Subject: small electric works car for our HO range

Our shops keep asking for a cheap working vehicle to run with light wagons. Please design a ready-to-run electric model, 1:87, of a French two-axle track inspection car: ribbed cabin, short engine hood in front, low open platform behind, red with a cream window band and roof, bright lamps at both ends. No machinery should show through the windows. We expect to sell 20,000 a year, and factory cost must stay under 20 euros.

It runs on 16.5 mm two-rail track fed with 0 to 12 V DC; polarity sets the direction. Wheels follow NEM 310: 14.4 to 14.6 mm back to back, check gauge at most 15.4 mm. Buffers are 20 mm apart (NEM 303). Our wagons have NEM 360 hook-and-loop couplers, with the head's top 8.5 mm above the rail. The car must couple when pushed against them, and release over a 3 mm ramp that the user raises under the coupler. Our tightest curve has a 360 mm radius. Apart from the wheels, nothing may come within 1 mm of the rail top.

At 12 V it should run at 200 to 330 mm/s. It must pull or push two wagons, which takes 0.07 N, crawl over dirty rail without stalling, and stand on a 3% gradient with the power off. Layouts are indoors, often on carpet, so expect fluff. It must pass the radio interference rules for electric toys.

Children will handle it. It should survive a hand pressing on the roof with 40 N and a 4 N tug on either coupler. With its couplers on, it has to fit our tray pocket, 120 x 35 x 40 mm.

# The design

**Grip, speed and standing still**

The pull decides the layout. I assume 0.15 for the grip of plated wheels on rail. A car of about 60 g weighs 0.59 N, so with all wheels driven it can pull 0.59 × 0.15 = 0.088 N. With one axle driven it has about half of that, 0.044 N, and misses the 0.07 N asked. So both axles drive.

A small 12 V can motor of 1.5 W turns at about 8,000 rpm. On 11.5 mm treads the speed range calls for a reduction near 18:1. One spur pair can't do that: a 10-tooth pinion needs a 180-tooth wheel, 54 mm across even at module 0.3. A spur train would need several stages. I lay the motor lengthwise between the axles, with a shaft end each way and a single-start worm over an 18-tooth wheel on each axle. Speed is 8,000 / 60 / 18 × π × 11.5 = 268 mm/s. The worm's lead is 0.94 mm on a 7 mm pitch diameter, a lead angle of 2.5 degrees, so the wheels shouldn't drive it backwards. One motor for two axles also suits the cost.

The rail clearance sets the tooth size. The gears need closed pans under them against fluff, with 0.25 mm of room and a 0.9 mm wall. At module 0.4 the wheel is 8 mm across and its pan hangs 0.6 mm over the rail, which is too low. Module 0.3 gives a 6 mm wheel and 1.6 mm.

The worm is large for its load because it has to lift the motor. With a 4 mm pitch diameter the can's lower flat would lie at 5.55 mm above the flange tips, and the plate that closes the underside has its top at 5.65 mm. With 7 mm the flat is at 7.05 mm.

**Current from four wheels**

The rails have opposite polarity, so the axles mustn't bridge them. Each wheel is a nickel-plated brass tyre on an acetal centre, pressed on a stainless axle. A phosphor bronze strip on each side has two fingers that press on the backs of both tyres, so four wheels collect and one dirty spot doesn't stop the car. The fingers are 0.15 mm thick and bent 5 degrees beyond their fitted place. I estimate 0.07 N at each, still to be measured. A 10 nF capacitor across the motor damps brush noise.

**One moulding that holds the drive**

A zinc chassis would bring weight, but at least one of the strips would have to be insulated from it. I mould the chassis in black ABS. The motor cradle and the axle slots are in the same piece, so one mould fixes the depth of mesh. The slots open downward, and an ABS keeper closes them, forms the gear pans and holds the couplers up.

The weight comes from a zinc casting of about 18 g that straddles the motor. Without it the car has 42 g and pulls only 0.062 N. It also clamps the motor through a foam pad, 2 mm thick and squeezed to 1.35 mm, which saves a separate strap. The motor's top is 4 mm below the window sills. The casting stands 0.1 mm above them, behind milky glazing.

With a hand in the middle of the roof, each wheel takes about 10 N. The wheel's middle is 8.65 mm from the axle's middle, and the frame's inner face is at 4.2 mm. That makes 44.5 N mm on a 2 mm axle, or 57 MPa, against a yield of about 205 MPa in soft 304. All 40 N over one wheel make 227 MPa, so the wire must be hard-drawn.

**Two colours without paint**

A one-piece shell would need masking and spraying in cream, 20,000 times a year. The cost aim decides against that: the body is moulded in red ABS, and the window band with roof, hood top and locker lid in cream ABS. The joint follows the colour line at the waist. The hood's louvres are small cream mouldings. The same aim makes the lamps dummies, moulded and plated; lighting would add leads and circuits.

**Couplers and the 360 mm curve**

The coupler pivots 10.5 mm behind the buffer faces. Behind a wagon of the same length, the rear posts and the coupling make the vehicle centres 104.6 mm apart, so the two turn 104.6 / 360 = 0.29 rad, or 16.6 degrees. Each coupler takes half, 8.3 degrees. A fixed coupler can't follow, so it swings 12 degrees each way, and a small bronze spring centres it.

The loop's reach sets the buffer gap: 3.5 mm when taut. On the tightest curve that leaves the inner buffers about 0.7 mm apart. Pushed, the heads meet with the buffers 2.2 mm apart, and on curves under roughly 470 mm the inner buffers touch first. A longer head would cure this but cut into the 1.3 mm of slack with which the loop drops behind the hook. This stays open: head and loop must be lengthened together, or the buyer must agree to touching buffers.

The loop's tail hangs 2 mm above the rail. A 3 mm ramp turns the loop by about 16 degrees and lifts its bar 2.0 mm, over a hook 1.6 mm high.

**Making it 20,000 times**

Moulds pay for themselves at this volume. The body has slides for the ribs, planks and buffer stocks, and the chassis has slides for the relief of its side frames. Couplers, wheel centres and worm wheels are acetal, loops and buffers nylon. Tyres and worms are turned on automatics from brass bar, with the bore cut in the same chucking as the tread or thread. Axles are headed from wire and get fine knurls for the pressed hubs. Strips and centring springs are stamped and formed. Motor, capacitor, pad, leads and screws are bought.

**Order of assembly**

The worms are pressed on the motor shaft and the capacitor is soldered on. Tyres go on their centres; then the worm wheel and both wheels go on each axle, the wheels against a 14.5 mm spacing gauge. A loop is laid in each coupler's knuckle, which is then staked shut over its shaft. With the chassis upside down, the pickups with their leads are staked on, then centring springs, wheelsets and couplers drop in, and the keeper closes them in with two screws. Turned over, the chassis takes the motor and the ballast, with two screws, and the leads are soldered. The body gets its louvres, buffers, lamps and glazed cab, and is lowered on. Two 13 mm screws hold it through keeper and chassis.

**Check against the brief**

- Cost under 20 euros: not costed, which must come before the moulds. Coloured mouldings, one motor and dummy lamps serve it.
- Machinery out of sight: the motor lies below the sills, but the ballast's top stands 0.1 mm above them and the capacitor's 2.6 mm. Only the milky glazing hides these; to be checked against the light.
- Bright lamps: plated dummies at both ends, unlit; the buyer must say whether they should light.
- Wheels: met if the flange keeps to 0.85 mm, a limit not in the model yet. 14.5 mm back to back, ± 0.05 on the gauge; check gauge 15.35 mm at the upper limit, which leaves 0.05 mm for the flange's own tolerance.
- Buffers: met, 20 mm apart.
- Couplers: head top at 8.5 mm as drawn, less about 0.3 mm of sag in its own and the axles' play; to be checked with an NEM gauge. Coupling and release are to be tested. At full swing the rear beam stops the rear loop a few degrees short of its full 55 degree lift.
- Rail clearance of 1 mm: met, 1.5 mm with the axle play taken up. The raised ramp is higher than this, so it must be down while the car passes.
- 360 mm curve: pulling, the buffers stay apart by calculation. Pushing, the inner buffers take the load: open, as said above, and to be tested with light wagons.
- Speed: 268 mm/s at the motor's rated speed; to be tested under load.
- Pull of 0.07 N: 0.088 N on the assumed grip; to be tested.
- Dirty rail and fluff: four wheels collect. Pans close the gears below, but the wheel wells open into the body beside the worms and need covers; to be tested. If every tolerance is at its worst, a finger presses only very lightly.
- Standing on 3%: expected from the lead angle; to be tested with greased gears. For the same reason the car must not be pushed along under a heavy hand. Children will, though: 40 N × 0.15 = 6 N at the treads puts 6.4 N on each worm wheel's teeth, whose strength is still to be worked out.
- Radio interference: to be tested.
- Roof load of 40 N: the axles are safe with the hand in the middle, and over one wheel only if hard-drawn; a press on one corner, the cab and the wheel centres are to be tested.
- Coupler tug of 4 N: about 30 MPa in the acetal under the loop's shaft. The loop's nylon bar is the weak spot, up to about 50 MPa if its arms gave it no stiffness. Moist nylon yields near 45 MPa, so the bar must be thicker unless a fuller sum clears it; to be tested.
- Tray pocket, 120 x 35 x 40 mm: met. 104.7 mm over the loops, 31.3 mm over the handrails, 35.8 mm from flange tips to roof.

design.py (build123d, millimetres) builds the pieces and their assembly, and ends with product, the parts list, where each made piece names the folder of its shop programs. Its other words: bodies: what moves as one, the first standing still; joins: how the copies of a body hold; joints: a tree, each at 0 in the pose drawn; holds_by: the pair that keeps a setting, or hand, or load; stops: copies that meet at the end of a range; couples: gears, screws, belts and cables; rolls: how it runs on the floor; springs: their two ends; cables: drawn only; order: each copy with the way it comes from, and how far; show: about six seconds of the product at work; along: threaded on before the wire is fixed; window: a spring in windows of both bodies; yearly: how many are made in a year; spec: the ratings, loads, sizes and flows of such a product; tolerances: datums, sizes and fits that matter, by piece. Part 1 of 2:

FILE: design.py
from math import acos, copysign, cos, pi, radians, sin, tan

from build123d import *


WALL, DRAFT, PLAY, CEMENT = 1.0, 1, 0.1, 0.1
SIDES = 1, -1  # the car's right side (-y), then its left
GATE_W, GATE_SINK = 3, 0.5  # width of the large mouldings' gates, and depth of a pocket for a gate's stub

# Wheelsets: NEM 310, for 16.5 mm HO track; the wheels are pressed on until their backs meet a spacing gauge
TREAD_R, FLANGE_H, FLANGE_T, TYRE_W, TYRE_EDGE, BACK_TO_BACK, CONE = 5.75, 1.0, 0.8, 2.8, 0.15, 14.5, 3
TYRE_BORE, TYRE_GRIP, LIP_BORE, LIP_T, RING_H, RING_TOP, RING_FOOT = 9.6, 0.1, 8.8, 0.6, 0.1, 1.2, 1.5  # a ring locks tyre and centre
AXLE_D, SEAT_D, AXLE_POINT, HUB_D, HUB_BACK = 2, 1.8, 0.2, 4, 1
GRIP, KNURL_RISE, BORE_LEAD = 0.02, 0.08, 0.15  # on the diameter: the hubs are stretched by 1%, and fine knurls key them
BORE_BAND, RIM_BAND = [-0.035, 0.035], [-0.05, 0.05]  # limits of the hubs' moulded bores and of the rim in the tyre
MID, WHEELBASE = 2.3, 41.4
AXLES = MID - WHEELBASE / 2, MID + WHEELBASE / 2
AXLE_Z, AXLE_END, SEAT_START = TREAD_R + FLANGE_H, BACK_TO_BACK / 2 + TYRE_W, BACK_TO_BACK / 2 - HUB_BACK - PLAY
AXLE_HALF = (0, AXLE_END), (SEAT_D / 2 - AXLE_POINT, AXLE_END), (SEAT_D / 2, AXLE_END - AXLE_POINT), (SEAT_D / 2, SEAT_START), (AXLE_D / 2, SEAT_START - 0.3)

# Drive: 8,000 rpm through 18:1 gives 270 mm/s
MODULE, TEETH, PRESSURE, BACKLASH, TIP_GAP, GEAR_W, GEAR_HUB_L = 0.3, 18, 20, 0.05, 0.2, 2.4, 6.8  # the hub's gated end stays clear of the frame
WORM_PITCH_D, WORM_L, WORM_ROOT_W, WORM_CHAMFER = 7, 6, 0.2, 0.4
MOTOR_D, MOTOR_FLATS, MOTOR_L, SHAFT_D, SHAFT_KNURL, TAG_OUT, TAG_Y, TAG_Z = 16, 12, 20, 2, 2.05, 2, 2.5, 4.2
BEARING_D, BEARING_L = 5, 1
MOTOR_PLAY, PAD_L, PAD_W, PAD_T, PAD_GAP = 0.15, 18, 7, 2, 1.35  # the foam pad is squeezed by a third
LEAD, GEAR_D, WORM_D, WORM_DEPTH = pi * MODULE, MODULE * (TEETH + 2), WORM_PITCH_D + 2 * MODULE, 2 * MODULE + TIP_GAP
MOTOR_Z = AXLE_Z + (MODULE * TEETH + WORM_PITCH_D) / 2 + PLAY  # the car's weight takes up the axles' play and brings the teeth to full depth

# Body
CABIN_L, CABIN_W, SKIRT, WAIST, PANEL_Y = 50, 30, 8.5, 21.7, 14.75
BODY_WALL, CORE_DRAFT = 1.1, 0.5
RIBS, RIB_PITCH, RIB_R, TOP_RIB = 14, 0.9, 0.25, 21.3
DOOR, HANDLE_X, HANDLE_Z, RAIL_X, RAIL_Z, RAIL_L, RAIL_OUT = (-9.8, -0.9), -2.3, 20.2, 1.5, 17.5, 8.3, 0.9
DOOR_SHIFT = {1: 0, -1: -4.5}  # the left door lies further back
HOOD_Y, NOSE, NOSE_R, HOOD_TOP, HOOD_SEAM, LOCKER_Y, LOCKER_X = 11.7, 38.2, 1.3, 20.2, 36.6, 9, -28.9
LOUVRE = (26.9, 12.7), (30.9, 12.7), (31.3, 15.4), (35.5, 15.4), (35.5, 19), (27.8, 19)
PLATFORM_Y, PLATFORM_Z, SILL_TOP, BOARD_END, RELIEF = 13.1, 9, 10.3, -26.8, 0.3
PLANKS, PLANK_JOINTS, BOARD_HINGES = (-39.6, -27.6), (12, 12.85), (-37, -30)
REAR_FACE, REAR_BACK, FRONT_BACK, FRONT_FACE = -42.7, -40.5, 39.3, 41.3
BEAM_TOP, BEAM_Y, MARKER_TOP, MARKER_W, BRIDGE_Y = 14.2, 13.5, 17.6, 1.2, 7
MARKER_X, MARKER_FOOT = FRONT_BACK + BEAM_Y * tan(radians(DRAFT)), 2.8  # a gusset stands inboard of each marker post
BUFFER_Y, BUFFER_Z, STOCK_D, STOCK_L, BUFFER_L, BUFFER_D = 10, 12.7, 2.8, 3.9, 1.65, 4  # buffers 20 mm apart, to NEM 303
BUFFER_RIM, BUFFER_DOME, BUFFER_NECK = 0.65, 0.25, 1.5
LAMP_Y, LAMP_Z, LAMP_PEG, UPRIGHT_R, UPRIGHT_FOOT, BEAM_DIP, BOLT_DROP = 7, 17.3, 1.4, 2.1, 15, 13.3, 2.1
BUFFER_PEG, BUFFER_PEG_L = 0.95, 2.4

# Cab
CAB_L, CAB_W, EAVE, END_LEAN, SIDE_LEAN, CEILING = 49.4, 29, 33.2, 5, 2, 34.3
ROOF_L, ROOF_TOP, ROOF_CAMBER = 50.4, 35.8, 0.7
WINDOW_SILL, WINDOW_HEAD, WINDOW_R, WINDOW_FRAME = 1.4, 9.8, 1, 0.6  # heights above the waist
WINDOWS, WINDOW_BAR = (-22, -11.4, -8.5, -2.3, 0.1, 14, 16.3, 22.4), 4.7  # edges at the sill, from the rear
END_WINDOW = 1.2, 11.6, 2.4  # inner edge, outer edge and sill
HOOD_ROWS = (23.5, 12.1, 1.6), (31.1, 12, 1.5), (38.7, 11.9, 1.1)  # x, half width, height
LID_ROWS = (-23.5, 9.5, 2.2), (-26.4, 9.45, 2.2), (-29.3, 9.4, 1.7)
GLAZING_FOOT = WAIST - 1  # it seats on the ceiling, and its skirt locates the cab in the body

# Chassis
DECK, DECK_TOP, BOARD_Y, FRAME_IN, FRAME_OUT, FRAME_FOOT = 10, 11.2, 13.4, 10.6, 11.8, 2.8
POCKET_HOLES, POCKET_HOLE_D, POCKET_HOLE_Z, HORN, GUARD_X, LEAVES, LEAF_T = (-36.5, 35.2), 1.4, 7.6, 5.4, 8.3, 3, 0.4
SHOE = (HORN, SKIRT), (HORN, 5.4), (5.2, 3), (6.6, FRAME_FOOT), (7.3, 4.2), (6.5, 5.6), (6.5, SKIRT)  # from the axle, and height
GUARD = (GUARD_X, DECK), (GUARD_X, 3), (9.7, 3), (10, 5.2), (11.3, 7), (11.3, DECK)
GEAR_WELL, WHEEL_WELL = (WORM_L + 1.4, WORM_D), 6.4
SILL_Z, SILL_GAP, STEP_Z, STEP_T, SPRING_Z, SPRING_L = 5.2, 7.9, 4.5, 1, 4.6, 10.8
SPINE_IN, SPINE_OUT, KEEPER_Y, KEEPER_T, KEEPER_TOP = 4.2, 5.4, 5.7, 1.2, AXLE_Z - AXLE_D / 2 - PLAY
THRUST_Y = BACK_TO_BACK / 2 - HUB_BACK - 2 * PLAY  # pads beside the axle slots meet the wheels' hubs and limit the side play
PAN_GAP, PAN_WALL = 0.25, 0.9  # closed pans under the gears clear the rails by 1.6 mm
SCREW_D, SCREW_L, BODY_SCREW_L, PILOT, CLEARANCE, BOSS_D, SPACER_D = 2.2, 6.5, 13, 1.7, 2.6, 4.4, 5
KEEPER_PLAY = CLEARANCE - SCREW_D  # the pans are so much longer, and clear the teeth wherever the keeper sits on its screws
KEEPER_SCREWS, BODY_SCREWS = (MID - 13.6, MID + 13.6), (MID - 28.8, MID + 28.8)
BALLAST_Y, BALLAST_FOOT, BALLAST_TOP, EAR_Y, EAR_Z, EAR_T, EAR_W = 12.8, DECK_TOP + 2 * PLAY, 23.2, 10.5, 17.2, 1.2, 5.2
LEAD_HOLE = MID - 11.4, 8.8

# Pickups. A finger's flared tip lies inside the wheel's back even when free, so the flange cams it in as the wheelset drops in.
STRIP_T, STRIP_R, FOOT_L, FOOT_Y, FOOT_Z, LEG_Y = 0.15, 0.3, 10, 10, 5, 6.2
PEG_X, PEG_Y, PEG_D, PEG_POST_D, STAKE_D, STAKE_TIP_D, STAKE_H = 3.8, 8.6, 1.2, 2, 2.2, 1.4, 0.8  # pegs at the foot's ends keep the strip square
PEG_HOLE, SOLDER_Y = PEG_D + PLAY, 7.1  # the lead is soldered to the foot's middle and passes inside the peg
FINGER_Z, FINGER_W, FINGER_R, PRELOAD = 5.8, 1.2, 1, 5  # bent 5 degrees further, a finger presses with 0.07 N
FINGER = (5.7, LEG_Y), (15.2, BACK_TO_BACK / 2 - 0.04), (18, 5.9)  # root, contact and tip
PEGS = [(MID + a * PEG_X, b * PEG_Y) for a in SIDES for b in SIDES]

# Hook-and-loop couplers at the 8.5 mm height of NEM 360, measured outward from their posts. When two meet, one loop's wedge
# rides over the other, which drops behind the hook; drawn taut, they keep the buffers 3.5 mm apart, enough for a 360 mm curve.
COUPLER_IN, POST_D, COUPLER_EYE, SWING, COUPLER_T, NECK_Y, HEAD_Y = 10.5, 2, 2.1, 12, 1.6, 1.5, 2
CROSSBAR, CROSSBAR_Y, PIVOT_X, PIVOT_Z, PIVOT_D, KNUCKLE_R, KNUCKLE_Y = (3.4, 4.4), 4.3, 6, 6.7, 1.2, 1.7, 3.1
PLATE_X, PLATE_FOOT, PLATE_TOP, HOOK_X, HOOK_Y, HOOK_H = 11.6, 7.2, FLANGE_H + 8.5, 10.6, 0.7, 1.6
LOOP_Y, LOOP_H, LOOP_T, LOOP_R, LOOP_RISE, LOOP_LIFT = 4.1, 1.3, 0.8, 1.8, 24, 55
LOOP_L, BAR_L, BAR_H, WEDGE_L = 7.9, 1.4, 1, 1
TAIL_L, TAIL_T, TAIL_DROOP = 4.5, 1, 45  # the tail ends 2 mm above the rails, and a ramp 3 mm high frees the hook
POCKET_BACK, POCKET_LIP, GUIDE, GUIDE_LEAD = -2.5, 4.3, (-2, 2.5), 0.4  # the shank lies between the keeper's lip and the chassis's guide
CENTRING_T, CENTRING_W, CENTRING_PRELOAD = 0.1, 4, 4  # bent 4 degrees further, the legs pinch guide and shank with 0.1 N
CENTRING_LEG = (-2.3, 4.25), (2.1, NECK_Y + 0.02)  # root and tip
POSTS = REAR_FACE - STOCK_L - BUFFER_L + COUPLER_IN, FRONT_FACE + STOCK_L + BUFFER_L - COUPLER_IN
COUPLER_Z, CENTRING_Z, HOOK_TOP = KEEPER_TOP + PLAY / 2, (KEEPER_TOP + DECK - CENTRING_W) / 2, PLATE_TOP + HOOK_H
COUPLER_TOP = COUPLER_Z + COUPLER_T
SWING_STOP = CROSSBAR[0] * cos(radians(SWING)) - CROSSBAR_Y * sin(radians(SWING))
TAIL_STOP = PIVOT_Z + TAIL_L * sin(radians(LOOP_LIFT - TAIL_DROOP)) + TAIL_T / 2

ON_FLOOR = Align.CENTER, Align.CENTER, Align.MIN


def slope(angle):
    return tan(radians(angle))


def level(z):
    return Plane.XY.offset(z)


def span(u0, u1, v0, v1=None, mode=Mode.ADD):
    """A rectangle between limits; without v1 it reaches v0 to both sides."""
    v1 = -v0 if v1 is None else v1
    with Locations(((u0 + u1) / 2, (v0 + v1) / 2)):
        Rectangle(abs(u1 - u0), abs(v1 - v0), mode=mode)


def tapered(x0, x1, half, radius, z0, z1, end_lean=DRAFT, side_lean=DRAFT):
    """A round-cornered block whose ends and sides lean in from z0 to z1."""
    with BuildPart() as block:
        for z in z0, z1:
            with BuildSketch(level(z)), Locations(((x0 + x1) / 2, 0)):
                rise = abs(z - z0)
                RectangleRounded(x1 - x0 - 2 * rise * slope(end_lean), 2 * (half - rise * slope(side_lean)), radius)
        loft(ruled=True)
    return block.part


def deck_outline(play=0):
    with BuildSketch() as outline:
        span(REAR_BACK + 2 * (PLAY - play), 0, FRAME_OUT + play)
        span(BODY_WALL + 2 * PLAY - CABIN_L / 2 - play, FRONT_BACK - 2 * (PLAY - play), BOARD_Y + play)
    return outline.sketch


def louvre_outline(grow=0):
    with BuildSketch() as outline:
        Polygon(*LOUVRE, align=None)
        if grow:
            offset(amount=grow, kind=Kind.INTERSECTION)
    return outline.sketch


def body_room():
    """The hollow of cabin, hood and locker, round the two screw bosses."""
    with BuildPart() as room:
        add(tapered(BODY_WALL - CABIN_L / 2, CABIN_L / 2 - BODY_WALL, PANEL_Y - BODY_WALL, 0.3, SKIRT, WAIST, CORE_DRAFT, CORE_DRAFT))
        add(tapered(0, NOSE - BODY_WALL, HOOD_Y - BODY_WALL, 0.4, DECK_TOP, WAIST, CORE_DRAFT, CORE_DRAFT))
        add(tapered(LOCKER_X + BODY_WALL, 0, LOCKER_Y - BODY_WALL, 0.3, DECK_TOP, WAIST))
        with BuildSketch(level(WAIST)):
            with Locations((BODY_SCREWS[0] - BOSS_D / 2, 0)):
                SlotCenterToCenter(BOSS_D, BOSS_D)
            with Locations((BODY_SCREWS[1], 0)):
                Circle(BOSS_D / 2)
        extrude(amount=DECK_TOP - WAIST, taper=CORE_DRAFT, mode=Mode.SUBTRACT)
        add(tapered(BODY_SCREWS[1], NOSE, 0.65, 0.2, WAIST, DECK_TOP, CORE_DRAFT, CORE_DRAFT), mode=Mode.SUBTRACT)
    return room.part


def buffer_stock():
    """A gusseted stock along z, and the bolt head below it."""
    with BuildPart() as stock:
        Cone(STOCK_D / 2 + STOCK_L * slope(0.6), STOCK_D / 2, STOCK_L, align=ON_FLOOR)
        with BuildSketch(Plane.XZ):
            Polygon((-2.1, 0), (2.1, 0), (1.3, 2.3), (-1.3, 2.3), align=None)
        extrude(amount=0.25, both=True)
        with Locations((0, 0, STOCK_L)):
            Hole((BUFFER_PEG + CEMENT / 2) / 2, BUFFER_PEG_L + GATE_SINK + PLAY)  # with room for the stub of the buffer's gate
        with Locations((0, -BOLT_DROP, 0)):
            Cone(0.4, 0.25, 0.6, align=ON_FLOOR)
    return stock.part


def facing(way, x, y, z):
    """A place whose z points along the track: forward for way 1, back for -1."""
    return Plane((x, y, z), (0, way, 0), (way, 0, 0)).location


def stock_ends():
    return [facing(way, x + way * STOCK_L, -side * BUFFER_Y, BUFFER_Z) for way, x in ((-1, REAR_FACE), (1, FRONT_FACE)) for side in SIDES]


def make_body():
    half = CABIN_L / 2
    with BuildPart() as body:
        # Rear beam with the lamp uprights
        with BuildSketch(Plane.YZ.offset(REAR_FACE)):
            Polygon((0, PLATFORM_Z), (BEAM_Y, PLATFORM_Z), (BEAM_Y, BEAM_TOP), (LAMP_Y + UPRIGHT_R + 0.1, BEAM_TOP), (LAMP_Y + UPRIGHT_R, LAMP_Z),
                    (LAMP_Y - UPRIGHT_R, LAMP_Z), (LAMP_Y - UPRIGHT_R - 0.1, UPRIGHT_FOOT), (1, BEAM_DIP), (0, BEAM_DIP), align=None)
            with Locations((LAMP_Y, LAMP_Z)):
                Circle(UPRIGHT_R)
            mirror(about=Plane.YZ)
        extrude(amount=REAR_BACK - REAR_FACE)
        split(bisect_by=Plane((REAR_BACK, 0, DECK_TOP), z_dir=(1, 0, slope(2 * DRAFT))), keep=Keep.BOTTOM)
        # Platform sides on their sills, tied to the locker
        with BuildSketch(Plane.XZ):
            span(REAR_FACE + WALL, WALL / 2 - half, PLATFORM_Z, SILL_TOP)
            span(REAR_FACE + WALL, BOARD_END, SILL_TOP, BEAM_TOP)
        extrude(amount=PLATFORM_Y, both=True)
        with BuildSketch(level(DECK_TOP)):
            span(REAR_BACK, BOARD_END - BODY_WALL, FRAME_OUT + PLAY)
        extrude(amount=BEAM_TOP - DECK_TOP, mode=Mode.SUBTRACT)
        # Cabin, locker and hood
        add(tapered(-half, half, CABIN_W / 2, 0.7, SKIRT, WAIST, CORE_DRAFT, 0))
        add(tapered(LOCKER_X, 0, LOCKER_Y, 0.5, DECK_TOP, HOOD_TOP))
        add(tapered(0, NOSE, HOOD_Y, NOSE_R, DECK_TOP, HOOD_TOP, 0, 0))
        # Front beam, bridged to the nose
        with BuildSketch(level(DECK)):
            Polygon((FRONT_BACK, 0), (MARKER_X, -BEAM_Y), (FRONT_FACE, -BEAM_Y), (FRONT_FACE, BEAM_Y), (MARKER_X, BEAM_Y), align=None)
        extrude(amount=BEAM_TOP - DECK)
        with BuildSketch(Plane.YZ.offset(NOSE)):
            span(-BRIDGE_Y, BRIDGE_Y, DECK_TOP, BEAM_TOP)
            span(BODY_WALL - BRIDGE_Y, BRIDGE_Y - BODY_WALL, DECK_TOP, BEAM_TOP - BODY_WALL, Mode.SUBTRACT)
        extrude(amount=MARKER_X - NOSE)
        # Hollow, and the seats for the deck, the hood top and the locker lid
        add(body_room(), mode=Mode.SUBTRACT)
        with BuildSketch(level(DECK_TOP)):
            add(deck_outline(PLAY))
            span(REAR_BACK - GATE_SINK, REAR_BACK, GATE_W / 2 + GATE_SINK)  # pocket for the stub of the chassis's gate
        extrude(amount=SKIRT - DECK_TOP, mode=Mode.SUBTRACT)
        with BuildSketch(level(HOOD_TOP)):
            span(0, NOSE, HOOD_ROWS[0][1] + CEMENT)
            span(LOCKER_X, 0, LID_ROWS[0][1] + CEMENT)
        extrude(amount=WAIST - HOOD_TOP, mode=Mode.SUBTRACT)
        with BuildSketch(level(DECK_TOP)), Locations(*[(x, 0) for x in BODY_SCREWS]):
            Circle(PILOT / 2 + 0.03)
        extrude(amount=HOOD_TOP - DECK_TOP, taper=0.6, mode=Mode.SUBTRACT)
        for side in SIDES:
            # Ribbed panel between the corner posts, with door beads, handle and grab rail
            panel, shift = Plane.XZ.offset(side * PANEL_Y), DOOR_SHIFT[side]
            with BuildSketch(panel):
                span(WALL - half, half - WALL, SKIRT, WAIST)
            extrude(amount=side, mode=Mode.SUBTRACT)
            with BuildSketch(Plane.YZ), Locations(*[(-side * PANEL_Y, TOP_RIB - k * RIB_PITCH) for k in range(RIBS)]):
                Circle(RIB_R)
            extrude(amount=half - WALL, both=True)
            with BuildSketch(panel), Locations((shift, 0)):
                for x in DOOR:
                    span(x - 0.2, x + 0.2, SKIRT, WAIST)
                span(HANDLE_X - 0.5, HANDLE_X + 0.5, HANDLE_Z - 1.1, WAIST)
            extrude(amount=side * 0.35)
            with BuildSketch(panel), Locations((shift, 0)):
                with Locations((HANDLE_X, HANDLE_Z)):
                    SlotOverall(1.8, 0.5, rotation=90)
                with Locations((RAIL_X, RAIL_Z)):
                    SlotOverall(RAIL_L, 0.6, rotation=90)
                with Locations((HANDLE_X, HANDLE_Z - 0.6)):
                    Circle(0.38)
            extrude(amount=side * RAIL_OUT)
            # Drop side: sill, frame, plank joints and hinges
            board = Plane.XZ.offset(side * PLATFORM_Y)
            with BuildSketch(board):
                span(REAR_BACK + 0.25, BOARD_END, SILL_TOP + 0.25, BEAM_TOP)
                span(*PLANKS, DECK_TOP, BEAM_TOP - 0.55, Mode.SUBTRACT)
                span(REAR_BACK - PLAY, WALL / 2 - half, PLATFORM_Z, SILL_TOP)
            extrude(amount=side * RELIEF)
            with BuildSketch(board), Locations(*[(0, z) for z in PLANK_JOINTS]):
                span(*PLANKS, RELIEF / 2)
            extrude(amount=-side * RELIEF / 2, mode=Mode.SUBTRACT)
            with BuildSketch(board), Locations(*[(x, SILL_TOP + 0.1) for x in BOARD_HINGES]):
                SlotOverall(2.1, 0.5)
            extrude(amount=side * 2 * RELIEF)
            # Louvre opening, hood seam and marker post
            hood = Plane.XZ.offset(side * HOOD_Y)
            with BuildSketch(hood):
                add(louvre_outline(CEMENT))
            extrude(amount=-side * 2 * WALL, mode=Mode.SUBTRACT)
            with BuildSketch(hood):
                span(HOOD_SEAM - 0.12, HOOD_SEAM + 0.12, DECK_TOP, HOOD_TOP)
            extrude(amount=-side * RELIEF / 2, mode=Mode.SUBTRACT)
            with BuildSketch(Plane.XZ.offset(side * BEAM_Y)):
                span(MARKER_X - 0.1, MARKER_X + MARKER_W + 0.1, MARKER_TOP - 0.4, MARKER_TOP)
            extrude(amount=-side * MARKER_W)
            with BuildSketch(Plane.YZ.offset(MARKER_X)), Locations((-side * BEAM_Y, 0)):
                Polygon((0, BEAM_TOP), (side * MARKER_FOOT, BEAM_TOP), (side * MARKER_W, MARKER_TOP - 0.4), (0, MARKER_TOP - 0.4), align=None)
            extrude(amount=MARKER_W, dir=(1, 0, 0))
            with Locations(facing(1, FRONT_FACE, side * BUFFER_Y, BUFFER_Z), facing(-1, REAR_FACE, side * BUFFER_Y, BUFFER_Z)):
                add(buffer_stock())
            with Locations(facing(1, NOSE, side * LAMP_Y, LAMP_Z), facing(-1, REAR_FACE, side * LAMP_Y, LAMP_Z)):
                Hole((LAMP_PEG + CEMENT) / 2, 2.5)
    return body.part


def cab_block(inset, radius, z0, z1):
    """The window band's leaning form, so far inside its outer face."""
    x = CAB_L / 2 - inset - (z0 - WAIST) * slope(END_LEAN)
    return tapered(-x, x, CAB_W / 2 - inset - (z0 - WAIST) * slope(SIDE_LEAN), radius, z0, z1, END_LEAN, SIDE_LEAN)


def crown(rows, edge, corner, blend):
    """A domed cover through its rows, on an upright edge of that height, with round outer corners; its end rolls down over the blend."""
    with BuildPart() as cover:
        for x, half, height in rows:
            with BuildSketch(Plane((x, 0, HOOD_TOP), (0, 1, 0), (1, 0, 0))):
                with BuildLine():
                    Polyline((-half, edge), (-half, 0), (half, 0), (half, edge))
                    Bezier((half, edge), (half, height), (half / 2, height), (0, height))
                    Bezier((0, height), (-half / 2, height), (-half, height), (-half, edge))
                make_face()
        loft()
        with BuildSketch(level(HOOD_TOP - 1)):
            RectangleRounded(2 * abs(x), 2 * (half + PLAY), corner)
        extrude(amount=CEILING - HOOD_TOP, mode=Mode.INTERSECT)
        with BuildSketch(Plane.XZ), Locations((x - copysign(blend, x), HOOD_TOP)):
            span(0, x, PLAY, CEILING)
            Ellipse(blend - 0.02, rows[0][2] + PLAY, mode=Mode.SUBTRACT)
        extrude(amount=CABIN_W, both=True, mode=Mode.SUBTRACT)
    return cover.part

def cab_room():
    """The hollow of the cab, and under the locker lid."""
    with BuildPart() as room:
        add(cab_block(WALL, 0.3, HOOD_TOP, CEILING))
        add(tapered(LOCKER_X + 1.2, 0, LOCKER_Y - 1.7, 1, HOOD_TOP, HOOD_TOP + 0.7))
    return room.part


def side_windows(side):
    edges = [x + DOOR_SHIFT[side] * (1 <= k <= 4) for k, x in enumerate(WINDOWS)]
    lean = (WINDOW_HEAD - WINDOW_SILL) * slope(END_LEAN)
    with BuildSketch() as windows:
        for a, b in zip(edges[::2], edges[1::2]):
            a_top, b_top = a + lean * (a == edges[0]), b - lean * (b == edges[-1])
            Polygon((side * a, WINDOW_SILL), (side * b, WINDOW_SILL), (side * b_top, WINDOW_HEAD), (side * a_top, WINDOW_HEAD), align=None)
        fillet(windows.vertices(), WINDOW_R)
    return windows.sketch


def make_cab():
    with BuildSketch() as end_windows:
        for side in SIDES:
            span(side * END_WINDOW[0], side * END_WINDOW[1], END_WINDOW[2], WINDOW_HEAD)
        fillet(end_windows.vertices(), WINDOW_R)
    with BuildPart() as cab:
        # Cambered roof
        with BuildSketch(Plane.YZ):
            with BuildLine():
                y, shoulder = CABIN_W / 2 + 1, ROOF_TOP - ROOF_CAMBER
                Polyline((-y, shoulder), (-y, EAVE), (y, EAVE), (y, shoulder))
                ThreePointArc((y, shoulder), (0, ROOF_TOP), (-y, shoulder))
            make_face()
        extrude(amount=ROOF_L, both=True)
        with BuildSketch(level(EAVE)):
            RectangleRounded(ROOF_L, CABIN_W, 1.4)
        extrude(amount=ROOF_TOP, mode=Mode.INTERSECT)
        fillet(cab.faces().sort_by(Axis.Z)[-1].edges(), 1.1)
        # Window band, keyed into the body's ends, with hood top and locker lid
        add(cab_block(0, 1.2, WAIST, EAVE))
        with BuildSketch(level(HOOD_TOP)):
            span(0, CAB_L / 2, HOOD_ROWS[0][1])
            span(-CAB_L / 2, 0, LID_ROWS[0][1])
        extrude(amount=WAIST - HOOD_TOP)
        add(crown(HOOD_ROWS, 0.4, 1.8, 4))
        add(crown(LID_ROWS, 0.8, 1, 2))
        # Framed windows and door seams
        for side in SIDES:
            flank = Plane((0, -side * CAB_W / 2, WAIST), (side, 0, 0), (0, -side, slope(SIDE_LEAN)))
            end = Plane((side * CAB_L / 2, 0, WAIST), (0, side, 0), (side, 0, slope(END_LEAN)))
            for wall, windows, out in (flank, side_windows(side), (0, -side, 0)), (end, end_windows.sketch, (side, 0, 0)):
                with BuildSketch(wall):
                    add(windows)
                    offset(amount=WINDOW_FRAME)
                extrude(amount=0.2, taper=35)
                with BuildSketch(wall):
                    add(windows)
                extrude(amount=WALL + PLAY, dir=out, both=True, mode=Mode.SUBTRACT)
            with BuildSketch(flank), Locations(*[(side * (x + DOOR_SHIFT[side]), 0) for x in DOOR]):
                span(-0.13, 0.13, -1, EAVE - WAIST)
            extrude(amount=-0.13, mode=Mode.SUBTRACT)
        add(cab_room(), mode=Mode.SUBTRACT)
    return cab.part


def glazing_room():
    return cab_block(2 * WALL, 0.2, GLAZING_FOOT, CEILING)


def make_glazing():
    with BuildPart() as glazing:
        add(cab_block(WALL + CEMENT, 0.5, GLAZING_FOOT, CEILING))
        for side in SIDES:  # bars of the sliding windows
            y = CAB_W / 2 - WALL - CEMENT
            with BuildSketch(Plane.YZ.offset(WINDOW_BAR + DOOR_SHIFT[side])):
                top = WAIST + WINDOW_HEAD - 0.6
                Polygon((-side * (y - 0.5), WAIST + 0.5), (-side * (y - 0.02), WAIST + 0.5), (-side * (y - 0.1), top), (-side * (y - 0.5), top), align=None)
            extrude(amount=0.2, both=True)
        add(glazing_room(), mode=Mode.SUBTRACT)
    return glazing.part


def make_louvre(side):
    foot, top = LOUVRE[0][1], LOUVRE[-1][1]
    with BuildPart() as louvre:
        with BuildSketch():
            add(louvre_outline())
        extrude(amount=side * WALL)
        with BuildSketch(Plane.YZ), Locations(((foot + top) / 2, side * WALL)), GridLocations(RIB_PITCH, 0, round((top - foot) / RIB_PITCH), 1):
            Circle(0.38)
        extrude(amount=NOSE)
        extrude(louvre_outline(), 2, both=True, mode=Mode.INTERSECT)
        extrude(louvre_outline(0.6), -side * 0.9)  # cementing flange
    return louvre.part


def make_louvre_right():
    return make_louvre(1)


def make_louvre_left():
    return make_louvre(-1)


def domed_stud(head_d, rim, dome, peg_d, peg_l, neck_d=0, neck_l=0):
    """A domed head along z, on a neck if it has one; its peg points down from z = 0."""
    r, top = head_d / 2, neck_l + rim + dome
    with BuildPart() as stud:
        with BuildSketch(Plane.XZ):
            with BuildLine():
                Polyline((0, top), (0, neck_l), (r, neck_l), (r, neck_l + rim))
                RadiusArc((r, neck_l + rim), (0, top), -(r * r + dome * dome) / (2 * dome))
            make_face()
            span(0, peg_d / 2, -peg_l, 0)
            if neck_l:
                span(0, neck_d / 2, 0, neck_l)
        revolve(axis=Axis.Z)
        chamfer(stud.edges().sort_by(Axis.Z)[0], 0.15)
    return stud.part


def make_buffer():
    return domed_stud(BUFFER_D, BUFFER_RIM, BUFFER_DOME, BUFFER_PEG, BUFFER_PEG_L, BUFFER_NECK, BUFFER_L - BUFFER_RIM - BUFFER_DOME)


def make_head_lamp():
    return domed_stud(4, 1.4, 1.4, LAMP_PEG, 1.6)


def make_tail_lamp():
    return domed_stud(3.7, 0.4, 0.9, LAMP_PEG, 2.3)


def frame_room():
    """The drafted room between the side frames."""
    return tapered(-50, 50, FRAME_IN + DECK * slope(DRAFT), 1, 0, DECK)


def motor_can(extra=0):
    with BuildPart() as can:
        with BuildSketch(Plane.YZ):
            Circle(MOTOR_D / 2 + extra)
            Rectangle(MOTOR_D + 1, MOTOR_FLATS, mode=Mode.INTERSECT)
        extrude(amount=MOTOR_L / 2 + extra, both=True)
    return can.part


def coupler_places():
    return Location((POSTS[0], 0, 0), (0, 0, 180)), Location((POSTS[1], 0, 0))


def coupler_post():
    """The post, and a guide rib that holds the shank down; the spring centres the shank on the guide's end, which is as wide."""
    with BuildPart() as post:
        with BuildSketch(level(DECK)):
            span(*GUIDE, WALL / 2)
            Circle(POST_D / 2)
        extrude(amount=COUPLER_TOP + PLAY - DECK)
        with BuildSketch(level(COUPLER_TOP + PLAY)):
            Circle(POST_D / 2)
        extrude(amount=-COUPLER_T - KEEPER_T)
        with BuildSketch(Plane.YZ.offset(GUIDE[1])) as end:
            span(-NECK_Y, NECK_Y, COUPLER_TOP + PLAY, DECK)
            chamfer(end.vertices().group_by(Axis.Y)[0], GUIDE_LEAD)
        extrude(amount=-WALL)
    return post.part


def make_chassis():
    wheels, ears = [(x, 0) for x in AXLES], [(MID, side * EAR_Y) for side in SIDES]
    with BuildPart() as chassis:
        for side in SIDES:
            # Side frame: sill, horn plates, brake shoes and guard irons
            face, back = Plane.XZ.offset(side * FRAME_OUT), Plane.XZ.offset(side * FRAME_IN)
            with BuildSketch(face):
                span(AXLES[0] - GUARD_X, AXLES[1] + GUARD_X, SKIRT, DECK)
                span(AXLES[0] + SILL_GAP, AXLES[1] - SILL_GAP, SILL_Z, DECK)
                for x, way in zip(AXLES, (-1, 1)):
                    span(x - HORN, x + HORN, SPRING_Z, DECK)
                    Polygon(*[(x + way * u, z) for u, z in GUARD], align=None)
            extrude(amount=side * (FRAME_IN - FRAME_OUT))
            with BuildSketch(back), Locations(*wheels):
                for way in SIDES:
                    Polygon(*[(way * u, z) for u, z in SHOE], align=None)
            extrude(amount=side * (FRAME_OUT - FRAME_IN + RELIEF))
            # Underslung leaf springs with their buckles, axle boxes and hanger eyes
            for leaf in range(LEAVES):
                with BuildSketch(back), Locations(*wheels):
                    reach, top = SPRING_L / 2 - 1.1 * leaf, SPRING_Z - LEAF_T * leaf
                    span(-reach, reach, top - LEAF_T, top)
                extrude(amount=side * (FRAME_OUT - FRAME_IN + 0.8 - 0.15 * leaf))
            with BuildSketch(face), Locations(*wheels):
                span(-0.7, 0.7, SPRING_Z - LEAVES * LEAF_T, AXLE_Z)
                with Locations((0, AXLE_Z)):
                    RectangleRounded(2.8, 2.8, 0.4)
                with Locations((0.7 - SPRING_L / 2, 5), (SPRING_L / 2 - 0.7, 5)):
                    Circle(0.55)
            extrude(amount=side * 0.9)
            with BuildSketch(face), Locations(*[(x, AXLE_Z) for x in AXLES]):
                Circle(0.9)
            extrude(amount=side * 1.2)
            # Door step on two hangers
            a, b = DOOR[0] + DOOR_SHIFT[side] - 0.4, DOOR[1] + DOOR_SHIFT[side] - 0.2
            with BuildSketch(back):
                span(a, a + 0.9, STEP_Z, DECK)
                span(b - 0.9, b, STEP_Z, DECK)
                span(a, b, STEP_Z, STEP_Z + STEP_T)
            extrude(amount=side * (FRAME_OUT - FRAME_IN + 0.5))
            with BuildSketch(face):
                span(a, b, STEP_Z, STEP_Z + STEP_T)
            extrude(amount=CABIN_W / 2 - FRAME_OUT, dir=(0, -side, 0), taper=DRAFT)
        add(frame_room(), mode=Mode.SUBTRACT)
        # Ribs behind the guard irons
        with BuildSketch(level(DECK)), Locations((MID, 0)), GridLocations(WHEELBASE + 2 * GUARD_X + 1.4, 2 * FRAME_IN, 2, 2):
            Rectangle(1.3, 2)
        extrude(amount=SPRING_Z - DECK, taper=DRAFT)
        # Deck, which is also the platform's floor and the running boards
        with BuildSketch(level(DECK)):
            add(deck_outline())
            with Locations(*wheels):
                Rectangle(*GEAR_WELL, mode=Mode.SUBTRACT)
                for side in SIDES:
                    span(-WHEEL_WELL, WHEEL_WELL, side * (BACK_TO_BACK / 2 - 0.6), side * FRAME_IN, Mode.SUBTRACT)
            with Locations(*[(LEAD_HOLE[0], side * LEAD_HOLE[1]) for side in SIDES]):
                Circle(0.8, mode=Mode.SUBTRACT)
            with Locations((MID, 0)):
                Rectangle(MOTOR_L + 2 * (BEARING_L + MOTOR_PLAY), BEARING_D, mode=Mode.SUBTRACT)
        extrude(amount=DECK_TOP - DECK)
        # Inner frames that bear and locate the axles, and whose ends stop the couplers' swing; the coupler pockets' backs; bosses for the keeper
        stop = SWING_STOP + (DECK - COUPLER_TOP) * slope(DRAFT)
        with BuildSketch(level(DECK)):
            for side in SIDES:
                span(POSTS[0] - stop, POSTS[1] + stop, side * SPINE_IN, side * SPINE_OUT)
                with Locations(*wheels):
                    span(-HUB_D / 2, HUB_D / 2, side * SPINE_OUT, side * THRUST_Y)
            with Locations(*coupler_places()):
                span(POCKET_BACK - KEEPER_T, POCKET_BACK, SPINE_OUT)
            for places, boss_d in (KEEPER_SCREWS, BOSS_D), (BODY_SCREWS, SPACER_D):
                with Locations(*[(x, 0) for x in places]):
                    Circle(boss_d / 2)
        extrude(amount=KEEPER_TOP - DECK, taper=DRAFT)
        with BuildSketch(Plane.XZ):
            with Locations(*[(x, AXLE_Z - 1) for x in AXLES]):
                SlotCenterToCenter(2, AXLE_D + 2 * PLAY, rotation=90)
            with Locations(*[(x, POCKET_HOLE_Z) for x in POCKET_HOLES]):
                Circle(POCKET_HOLE_D / 2)
        extrude(amount=THRUST_Y + PLAY, both=True, mode=Mode.SUBTRACT)
        with Locations(*coupler_places()):
            add(coupler_post())
        # Pegs staked over the pickups, bosses for the ballast, and the motor's cradle
        with BuildSketch(level(DECK)), Locations(*PEGS):
            Circle(PEG_POST_D / 2)
        extrude(amount=FOOT_Z + STRIP_T - DECK, taper=DRAFT)
        with Locations(*[(x, y, FOOT_Z) for x, y in PEGS]):
            Cylinder(PEG_D / 2, STRIP_T, align=ON_FLOOR)
            Cone(STAKE_D / 2, STAKE_TIP_D / 2, STAKE_H, rotation=(180, 0, 0), align=ON_FLOOR)
        with BuildSketch(level(DECK_TOP)), Locations(*ears):
            Circle(BOSS_D / 2)
        extrude(amount=EAR_Z - DECK_TOP, taper=DRAFT)
        for mouth, places, hole_d in (EAR_Z, ears, PILOT), (KEEPER_TOP, [(x, 0) for x in KEEPER_SCREWS], PILOT), (KEEPER_TOP, [(x, 0) for x in BODY_SCREWS], CLEARANCE):
            with BuildSketch(level(mouth)), Locations(*places):
                Circle(hole_d / 2 + 0.03)
            extrude(amount=DECK_TOP - mouth, taper=0.6, mode=Mode.SUBTRACT)
        with Locations((MID, 0, MOTOR_Z)):
            add(motor_can(MOTOR_PLAY), mode=Mode.SUBTRACT)
    return chassis.part


def gear_pan(wall=0):
    """The room for a worm wheel and its hubs, or with a wall the pan round it."""
    with BuildPart() as pan:
        for across, wide in (GEAR_D, GEAR_W + 1), (HUB_D, 2 * (SPINE_IN + PLAY)):
            with BuildSketch(Plane.XZ):
                SlotCenterToCenter(KEEPER_PLAY, across + 2 * (PAN_GAP + wall))
            extrude(amount=wide / 2 + wall, both=True)
        split(bisect_by=level(KEEPER_TOP - AXLE_Z), keep=Keep.BOTTOM)
    return pan.part


def make_keeper():
    with BuildPart() as keeper:
        with BuildSketch(level(KEEPER_TOP)):
            span(POSTS[0] - SWING_STOP, POSTS[1] + SWING_STOP, KEEPER_Y)
            with Locations(*coupler_places()):
                Circle(POCKET_LIP)
                Circle(POST_D / 2 + 2 * PLAY, mode=Mode.SUBTRACT)
            with Locations(*[(x, 0) for x in KEEPER_SCREWS + BODY_SCREWS]):
                Circle(CLEARANCE / 2, mode=Mode.SUBTRACT)
        extrude(amount=-KEEPER_T)
        with Locations(*[(x, 0, AXLE_Z) for x in AXLES]):
            add(gear_pan(PAN_WALL))
            add(gear_pan(), mode=Mode.SUBTRACT)
        with BuildSketch(level(KEEPER_TOP)):  # stiffening ribs
            for axle, post, way in zip(AXLES, POSTS, (-1, 1)):
                for side in SIDES:
                    span(axle + way * GEAR_D / 2, post + way * (POCKET_BACK - KEEPER_T - 2 * PLAY), side * (SPACER_D / 2 + 0.3), side * (SPINE_IN - 0.3))
        extrude(amount=2.6)
    return keeper.part


def ballast_room():
    """The tunnel over the motor and its pad, and the notches over the two bosses."""
    with BuildPart() as room:
        with BuildSketch(Plane.YZ):
            r = MOTOR_D / 2 + 2 * PLAY
            with Locations((0, MOTOR_Z)):
                Circle(r)
            Polygon((-r - 0.15, BALLAST_FOOT), (r + 0.15, BALLAST_FOOT), (r - 0.01, MOTOR_Z + 0.4), (0.01 - r, MOTOR_Z + 0.4), align=None)
            span(-BALLAST_Y, BALLAST_Y, BALLAST_FOOT, MOTOR_Z + MOTOR_FLATS / 2 + PAD_GAP, Mode.INTERSECT)
        extrude(amount=MOTOR_L, both=True)
        add(tapered(-EAR_W / 2, EAR_W / 2, BALLAST_Y + 2, 1, BALLAST_FOOT, EAR_Z, 2 * DRAFT))
    return room.part


def make_ballast():  # through the pad it presses the motor into its cradle
    with BuildPart() as ballast:
        add(tapered(-MOTOR_L / 2, MOTOR_L / 2, BALLAST_Y, 1, BALLAST_FOOT, BALLAST_TOP))
        for side in SIDES:
            split(bisect_by=Plane((0, side * 8.8, BALLAST_TOP), z_dir=(0, side, 1)), keep=Keep.BOTTOM)
        with BuildSketch(level(EAR_Z + EAR_T)), Locations((0, EAR_Y + EAR_W / 2), (0, -EAR_Y - EAR_W / 2)):
            SlotCenterToCenter(EAR_W, EAR_W - 0.6, rotation=90)
        extrude(amount=BALLAST_TOP - EAR_Z, taper=-2 * DRAFT, mode=Mode.SUBTRACT)
        with Locations((0, EAR_Y, BALLAST_TOP), (0, -EAR_Y, BALLAST_TOP)):
            Hole(CLEARANCE / 2)
        add(ballast_room(), mode=Mode.SUBTRACT)
    return ballast.part


def tyre_section():
    """Radius across, and upward the distance from the back."""
    tip, bore = TREAD_R + FLANGE_H, TYRE_BORE / 2
    rim = TREAD_R - (TYRE_W - FLANGE_T) * slope(CONE)
    with BuildSketch() as section:
        Polygon((LIP_BORE / 2, 0), (tip, 0), (tip, FLANGE_T - FLANGE_H * slope(15)), (TREAD_R, FLANGE_T), (rim, TYRE_W),
                (bore, TYRE_W), (bore, RING_FOOT), (bore + RING_H, RING_TOP), (bore + RING_H, LIP_T), (LIP_BORE / 2, LIP_T), align=None)
        fillet([v for v in section.vertices() if v.X >= TREAD_R and v.Y > 0], 0.25)
        chamfer([v for v in section.vertices() if v.Y == TYRE_W or (v.X, v.Y) == (tip, 0)], TYRE_EDGE)
    return section.sketch


def make_tyre():
    with BuildPart() as tyre:
        with BuildSketch(Plane.XZ):
            add(tyre_section())
        revolve(axis=Axis.Z)
    return tyre.part


def make_wheel_centre():
    r = (TYRE_BORE + TYRE_GRIP) / 2
    with BuildPart() as centre:
        with BuildSketch(Plane.XZ) as section:
            span((SEAT_D - GRIP) / 2, HUB_D / 2, -HUB_BACK, TYRE_W)
            span(HUB_D / 2, r, LIP_T, LIP_T + 1.2)
            span(r - WALL, r, LIP_T, TYRE_W)
            Polygon((r, LIP_T), (r + RING_H, LIP_T), (r + RING_H, RING_TOP), (r, RING_FOOT), align=None)
            chamfer(section.vertices().group_by(Axis.X)[-1].sort_by(Axis.Y)[0], 0.25)
            chamfer(section.vertices().group_by(Axis.X)[0].sort_by(Axis.Y)[0], BORE_LEAD)
        revolve(axis=Axis.Z)
    return centre.part


def make_axle():  # the worm wheel passes over the thinner wheel seats
    with BuildPart() as axle:
        with BuildSketch(Plane.XZ):
            Polygon(*[(r, -z) for r, z in AXLE_HALF], *AXLE_HALF[::-1], align=None)
        revolve(axis=Axis.Z)
    return axle.part


def make_worm_wheel():  # straight teeth, so that it draws from the mould
    pitch = MODULE * TEETH / 2
    base, root, tip = pitch * cos(radians(PRESSURE)), pitch - MODULE - TIP_GAP, GEAR_D / 2

    def flank(r, way):
        roll = acos(min(base / r, 1))
        angle = (LEAD / 2 - BACKLASH) / (2 * pitch) + slope(PRESSURE) - radians(PRESSURE) - tan(roll) + roll
        return r * cos(angle), way * r * sin(angle)

    with BuildSketch() as tooth:
        with BuildLine():
            Polyline(flank(base, 1), flank(root - 0.1, 1), flank(root - 0.1, -1), flank(base, -1))
            for way in SIDES:
                ThreePointArc(flank(base, way), flank(pitch, way), flank(tip, way))
            Line(flank(tip, 1), flank(tip, -1))
        make_face()
    with BuildPart() as wheel:
        with BuildSketch():
            Circle(root)
            with PolarLocations(0, TEETH, start_angle=90):
                add(tooth.sketch)
        extrude(amount=GEAR_W / 2, both=True)
        for way in SIDES:
            with BuildSketch(level(way * GEAR_W / 2)):
                Circle(HUB_D / 2)
            extrude(amount=(GEAR_HUB_L - GEAR_W) / 2, dir=(0, 0, way), taper=DRAFT)
        Hole((AXLE_D - GRIP) / 2)
        chamfer(wheel.edges().group_by(Axis.Z)[0].sort_by(SortBy.RADIUS)[0], BORE_LEAD)
    return wheel.part

def make_worm():  # single start, right-handed
    root, out = WORM_D / 2 - WORM_DEPTH, WORM_D / 2 + 0.1
    mouth = WORM_ROOT_W / 2 + (out - root) * slope(PRESSURE)
    with BuildPart() as groove:
        with BuildSketch(Plane.XZ):
            Polygon((root, -WORM_ROOT_W / 2), (out, -mouth), (out, mouth), (root, WORM_ROOT_W / 2), align=None)
        sweep(path=Edge.make_helix(LEAD, LEAD, root), is_frenet=True)
    with BuildPart() as worm:
        Cylinder(WORM_D / 2, WORM_L, rotation=(0, 0, 90))
        chamfer(worm.edges().filter_by(GeomType.CIRCLE), WORM_CHAMFER)
        for turn in range(-4, 4):
            with Locations((0, 0, turn * LEAD)):
                add(groove.part, mode=Mode.SUBTRACT)
        Hole(SHAFT_D / 2)
    return worm.part


def make_pickup():
    with BuildPart() as pickup:
        with BuildSketch(Plane.YZ):
            with BuildLine():
                FilletPolyline((FOOT_Y, FOOT_Z + STRIP_T / 2), (LEG_Y, FOOT_Z + STRIP_T / 2), (LEG_Y, FINGER_Z), radius=STRIP_R + STRIP_T / 2)
            trace(line_width=STRIP_T)
        extrude(amount=FOOT_L / 2, both=True)
        with BuildSketch(level(FINGER_Z)):
            with BuildLine():
                FilletPolyline(*[(-x, y) for x, y in FINGER[::-1]], *FINGER, radius=FINGER_R + STRIP_T / 2)
            trace(line_width=STRIP_T)
        extrude(amount=FINGER_W)
        with Locations((-PEG_X, PEG_Y, FINGER_Z), (PEG_X, PEG_Y, FINGER_Z)):
            Hole(PEG_HOLE / 2)
    return pickup.part


def arm_foot(reach):
    """The height of a resting loop's underside over its pivot, so far ahead of it."""
    return reach * slope(LOOP_RISE) - LOOP_H / 2 / cos(radians(LOOP_RISE))


def tail_slot():
    """The slot through which the loop's tail drops in, and the groove whose roof stops its lift."""
    with BuildPart() as slot:
        with BuildSketch(Plane.XZ):
            span(PIVOT_X - TAIL_T, PIVOT_X + TAIL_L * cos(radians(TAIL_DROOP)) + TAIL_T / 2 + PLAY, 0, HOOK_TOP)
            span(PIVOT_X, PLATE_X, 0, TAIL_STOP)
        extrude(amount=TAIL_T / 2 + 3 * PLAY, both=True)
    return slot.part


def make_coupler():
    with BuildPart() as coupler:
        with BuildSketch(level(COUPLER_Z)):
            Circle(COUPLER_EYE)
            span(0, CROSSBAR[0], NECK_Y)
            span(*CROSSBAR, CROSSBAR_Y)
            span(CROSSBAR[0], PIVOT_X, KNUCKLE_Y)
            Circle(POST_D / 2 + PLAY, mode=Mode.SUBTRACT)
        extrude(amount=COUPLER_T)
        with Locations((PIVOT_X, 0, PIVOT_Z)):
            Cylinder(KNUCKLE_R, 2 * KNUCKLE_Y, rotation=(90, 0, 0))
        with BuildSketch(Plane.XZ):  # the head rises from the knuckle to the buffing plate
            Polygon((PIVOT_X + 0.7, PIVOT_Z - 1.5), (HOOK_X, PLATE_FOOT), (PLATE_X, PLATE_FOOT), (PLATE_X, PLATE_TOP), (HOOK_X - 1, PLATE_TOP), (PIVOT_X, PIVOT_Z), align=None)
        extrude(amount=HEAD_Y, both=True)
        with BuildSketch(Plane.XZ):  # wings on which the loop rests
            Polygon((HOOK_X, PLATE_FOOT), (PLATE_X, PLATE_FOOT), *[(x, PIVOT_Z + arm_foot(x - PIVOT_X)) for x in (PLATE_X, HOOK_X)], align=None)
        extrude(amount=LOOP_Y, both=True)
        with BuildSketch(Plane.XZ):  # hook with a sloping lead-in
            Polygon((HOOK_X, PLATE_TOP), (PLATE_X, PLATE_TOP), (HOOK_X + 0.3, HOOK_TOP), (HOOK_X, HOOK_TOP), align=None)
        extrude(amount=HOOK_Y, both=True)
        add(tail_slot(), mode=Mode.SUBTRACT)
        with BuildSketch(Plane.XZ), Locations((PIVOT_X, PIVOT_Z)):  # moulded open, and staked shut over the loop's shaft
            Circle(PIVOT_D / 2 + PLAY)
        extrude(amount=KNUCKLE_Y, both=True, mode=Mode.SUBTRACT)
    return coupler.part


def make_coupler_loop():
    """A closed frame of shaft, two arms and a wedge-nosed bar, with the uncoupling tail on the shaft."""
    foot, nose = arm_foot(LOOP_L), LOOP_L + BAR_L
    with BuildPart() as loop:
        with BuildSketch(Plane.XZ):
            Circle(LOOP_H / 2)
            Rectangle(LOOP_L / cos(radians(LOOP_RISE)), LOOP_H, rotation=LOOP_RISE, align=(Align.MIN, Align.CENTER))
            span(0, nose, foot + BAR_H, 2 * foot, Mode.SUBTRACT)
            Polygon((LOOP_L, foot), (nose - WEDGE_L, foot), (nose, foot + BAR_H / 2 - 0.05), (nose, foot + BAR_H / 2 + 0.05), (nose - WEDGE_L, foot + BAR_H), (LOOP_L, foot + BAR_H), align=None)
        extrude(amount=LOOP_Y, both=True)
        with BuildSketch():
            RectangleRounded(2 * nose, 2 * LOOP_Y, LOOP_R)
            RectangleRounded(2 * LOOP_L, 2 * (LOOP_Y - LOOP_T), LOOP_R - LOOP_T, mode=Mode.SUBTRACT)
        extrude(amount=LOOP_L, both=True, mode=Mode.INTERSECT)
        Cylinder(PIVOT_D / 2, 2 * LOOP_Y, rotation=(90, 0, 0))
        with BuildSketch(Plane.XZ), PolarLocations(TAIL_L / 2, 1, start_angle=-TAIL_DROOP):
            SlotCenterToCenter(TAIL_L, TAIL_T)
        extrude(amount=TAIL_T / 2, both=True)
    return loop.part


def make_centring_spring():
    with BuildPart() as spring:
        with BuildSketch(level(CENTRING_Z)):
            with BuildLine():
                FilletPolyline(*[(x, -y) for x, y in CENTRING_LEG[::-1]], *CENTRING_LEG, radius=STRIP_R + CENTRING_T / 2)
            trace(line_width=CENTRING_T)
        extrude(amount=CENTRING_W)
    return spring.part


def make_motor():
    with BuildPart() as motor:
        add(motor_can())
        Cylinder(BEARING_D / 2, MOTOR_L + 2 * BEARING_L, rotation=(0, 90, 0))
        Cylinder(SHAFT_D / 2 + 0.02, 2 * MOTOR_L, rotation=(0, 90, 0), mode=Mode.SUBTRACT)
        with BuildSketch(level(TAG_Z)), Locations((-MOTOR_L / 2 - TAG_OUT, TAG_Y), (-MOTOR_L / 2 - TAG_OUT, -TAG_Y)):  # terminals
            span(-0.9, TAG_OUT, 0.9)
            Circle(0.28, mode=Mode.SUBTRACT)
        extrude(amount=0.3)
    return motor.part


def make_motor_shaft():  # with a knurl under each worm
    with BuildPart() as shaft:
        Cylinder(SHAFT_D / 2, WHEELBASE + WORM_L + 0.6, rotation=(0, 90, 0))
        chamfer(shaft.edges().filter_by(GeomType.CIRCLE), 0.2)
        with GridLocations(WHEELBASE, 0, 2, 1):
            Cylinder(SHAFT_KNURL / 2, WORM_L / 2, rotation=(0, 90, 0))
    return shaft.part


def make_motor_pad():  # at its free thickness
    with BuildPart() as pad:
        Box(PAD_L, PAD_W, PAD_T, align=ON_FLOOR)
    return pad.part


def make_capacitor():
    with BuildPart() as capacitor:
        with Locations((0, 0, 5.5)):
            Cylinder(3, 2.2, rotation=(0, 90, 0))
        fillet(capacitor.edges().filter_by(GeomType.CIRCLE), 0.6)
        with Locations((0, TAG_Y, -0.8), (0, -TAG_Y, -0.8)):
            Cylinder(0.25, 6, align=ON_FLOOR)
    return capacitor.part


def make_screw(length=SCREW_L):
    with BuildPart() as screw:
        with BuildSketch(Plane.XZ):
            Polygon((0, -length), (0.2, -length), (SCREW_D / 2, 1.75 - length), (SCREW_D / 2, 0), (2.1, 0), (2.1, 1.05), (1.4, 1.8), (0, 1.8), align=None)
        revolve(axis=Axis.Z)
        with BuildSketch(level(1.8)):
            Rectangle(2, 0.5)
            Rectangle(0.5, 2)
        extrude(amount=-1, mode=Mode.SUBTRACT)
    return screw.part


def make_body_screw():
    return make_screw(BODY_SCREW_L)


if __name__ == "__main__":
    tyre, centre, axle, worm_wheel, worm = make_tyre(), make_wheel_centre(), make_axle(), make_worm_wheel(), make_worm()
    buffer, head_lamp, tail_lamp, screw = make_buffer(), make_head_lamp(), make_tail_lamp(), make_screw()
    pickup, coupler, loop, spring, body_screw = make_pickup(), make_coupler(), make_coupler_loop(), make_centring_spring(), make_body_screw()
    wheels = [Location((x, -side * BACK_TO_BACK / 2, AXLE_Z), (side * 90, 0, 0)) for x in AXLES for side in SIDES]
    hood_walls = [Location((0, -side * (HOOD_Y - BODY_WALL), DECK_TOP), (90 - side * CORE_DRAFT, 0, 0)) * Location((0, -DECK_TOP, 0)) for side in SIDES]
    assembly = Compound(children=[
        Location() * make_chassis(),  # Chassis-1
        Location() * make_body(),  # Body-1
        Location() * make_cab(),  # Cab-1
        Location() * make_glazing(),  # Glazing-1
        hood_walls[0] * make_louvre_right(),  # Louvre right-1
        hood_walls[1] * make_louvre_left(),  # Louvre left-1
        *[place * buffer for place in stock_ends()],  # Buffer
        *[facing(1, NOSE, -side * LAMP_Y, LAMP_Z) * head_lamp for side in SIDES],  # Head lamp
        *[facing(-1, REAR_FACE, -side * LAMP_Y, LAMP_Z) * tail_lamp for side in SIDES],  # Tail lamp
        Location() * make_keeper(),  # Keeper-1
        Location((MID, 0, 0)) * make_ballast(),  # Ballast-1
        *[Location((MID, 0, 0), (0, 0, turn)) * pickup for turn in (180, 0)],  # Pickup
        Location((MID, 0, MOTOR_Z)) * make_motor(),  # Motor-1
        Location((MID, 0, MOTOR_Z)) * make_motor_shaft(),  # Motor shaft-1
        Location((MID, 0, MOTOR_Z + MOTOR_FLATS / 2 + PAD_GAP - PAD_T)) * make_motor_pad(),  # Motor pad-1
        Location((MID - MOTOR_L / 2 - TAG_OUT, 0, MOTOR_Z + TAG_Z)) * make_capacitor(),  # Capacitor-1
        *[Location((x, 0, MOTOR_Z), (0, 90, 0)) * worm for x in AXLES],  # Worm
        *[Location((x, 0, AXLE_Z), (90, 0, 0)) * axle for x in AXLES],  # Axle
        *[Location((x, 0, AXLE_Z), (-90, 0, 0)) * worm_wheel for x in AXLES],  # Worm wheel
        *[place * centre for place in wheels],  # Wheel centre
        *[place * tyre for place in wheels],  # Tyre
        *[place * coupler for place in coupler_places()],  # Coupler
        *[place * Location((PIVOT_X, 0, PIVOT_Z)) * loop for place in coupler_places()],  # Coupler loop
        *[place * spring for place in coupler_places()],  # Centring spring
        *[Location((x, 0, KEEPER_TOP - KEEPER_T), (180, 0, 0)) * screw for x in KEEPER_SCREWS],  # Screw
        *[Location((MID, -side * EAR_Y, EAR_Z + EAR_T)) * screw for side in SIDES],  # Screw
        *[Location((x, 0, KEEPER_TOP - KEEPER_T), (180, 0, 0)) * body_screw for x in BODY_SCREWS],  # Body screw
    ])

RED, CREAM, BLACK = "#cd161e plastic", "#f8f0c4 plastic", "black plastic"
MOTOR = "five-pole DC can motor 1620, 12 V 1.5 W, 8000 rpm, two knurled 2 mm shaft ends"
UP, DOWN, AHEAD, ASTERN, RIGHT, LEFT = [0, 0, 1], [0, 0, -1], [1, 0, 0], [-1, 0, 0], [0, -1, 0], [0, 1, 0]
ENDS = ("rear", 1, -1), ("front", 2, 1)  # name, copy number, outward direction


def made(name, material, finish, **more):
    return {name: {"folder": name.lower().replace(" ", "_"), "material": material, "finish": finish, **more}}


def put(names, way=None, travel=15):
    return {"put": names.split(", "), **({"from": way, "travel": travel} if way else {})}


product = {
    "name": "HO electric model rail inspection car",
    "yearly": 20000,
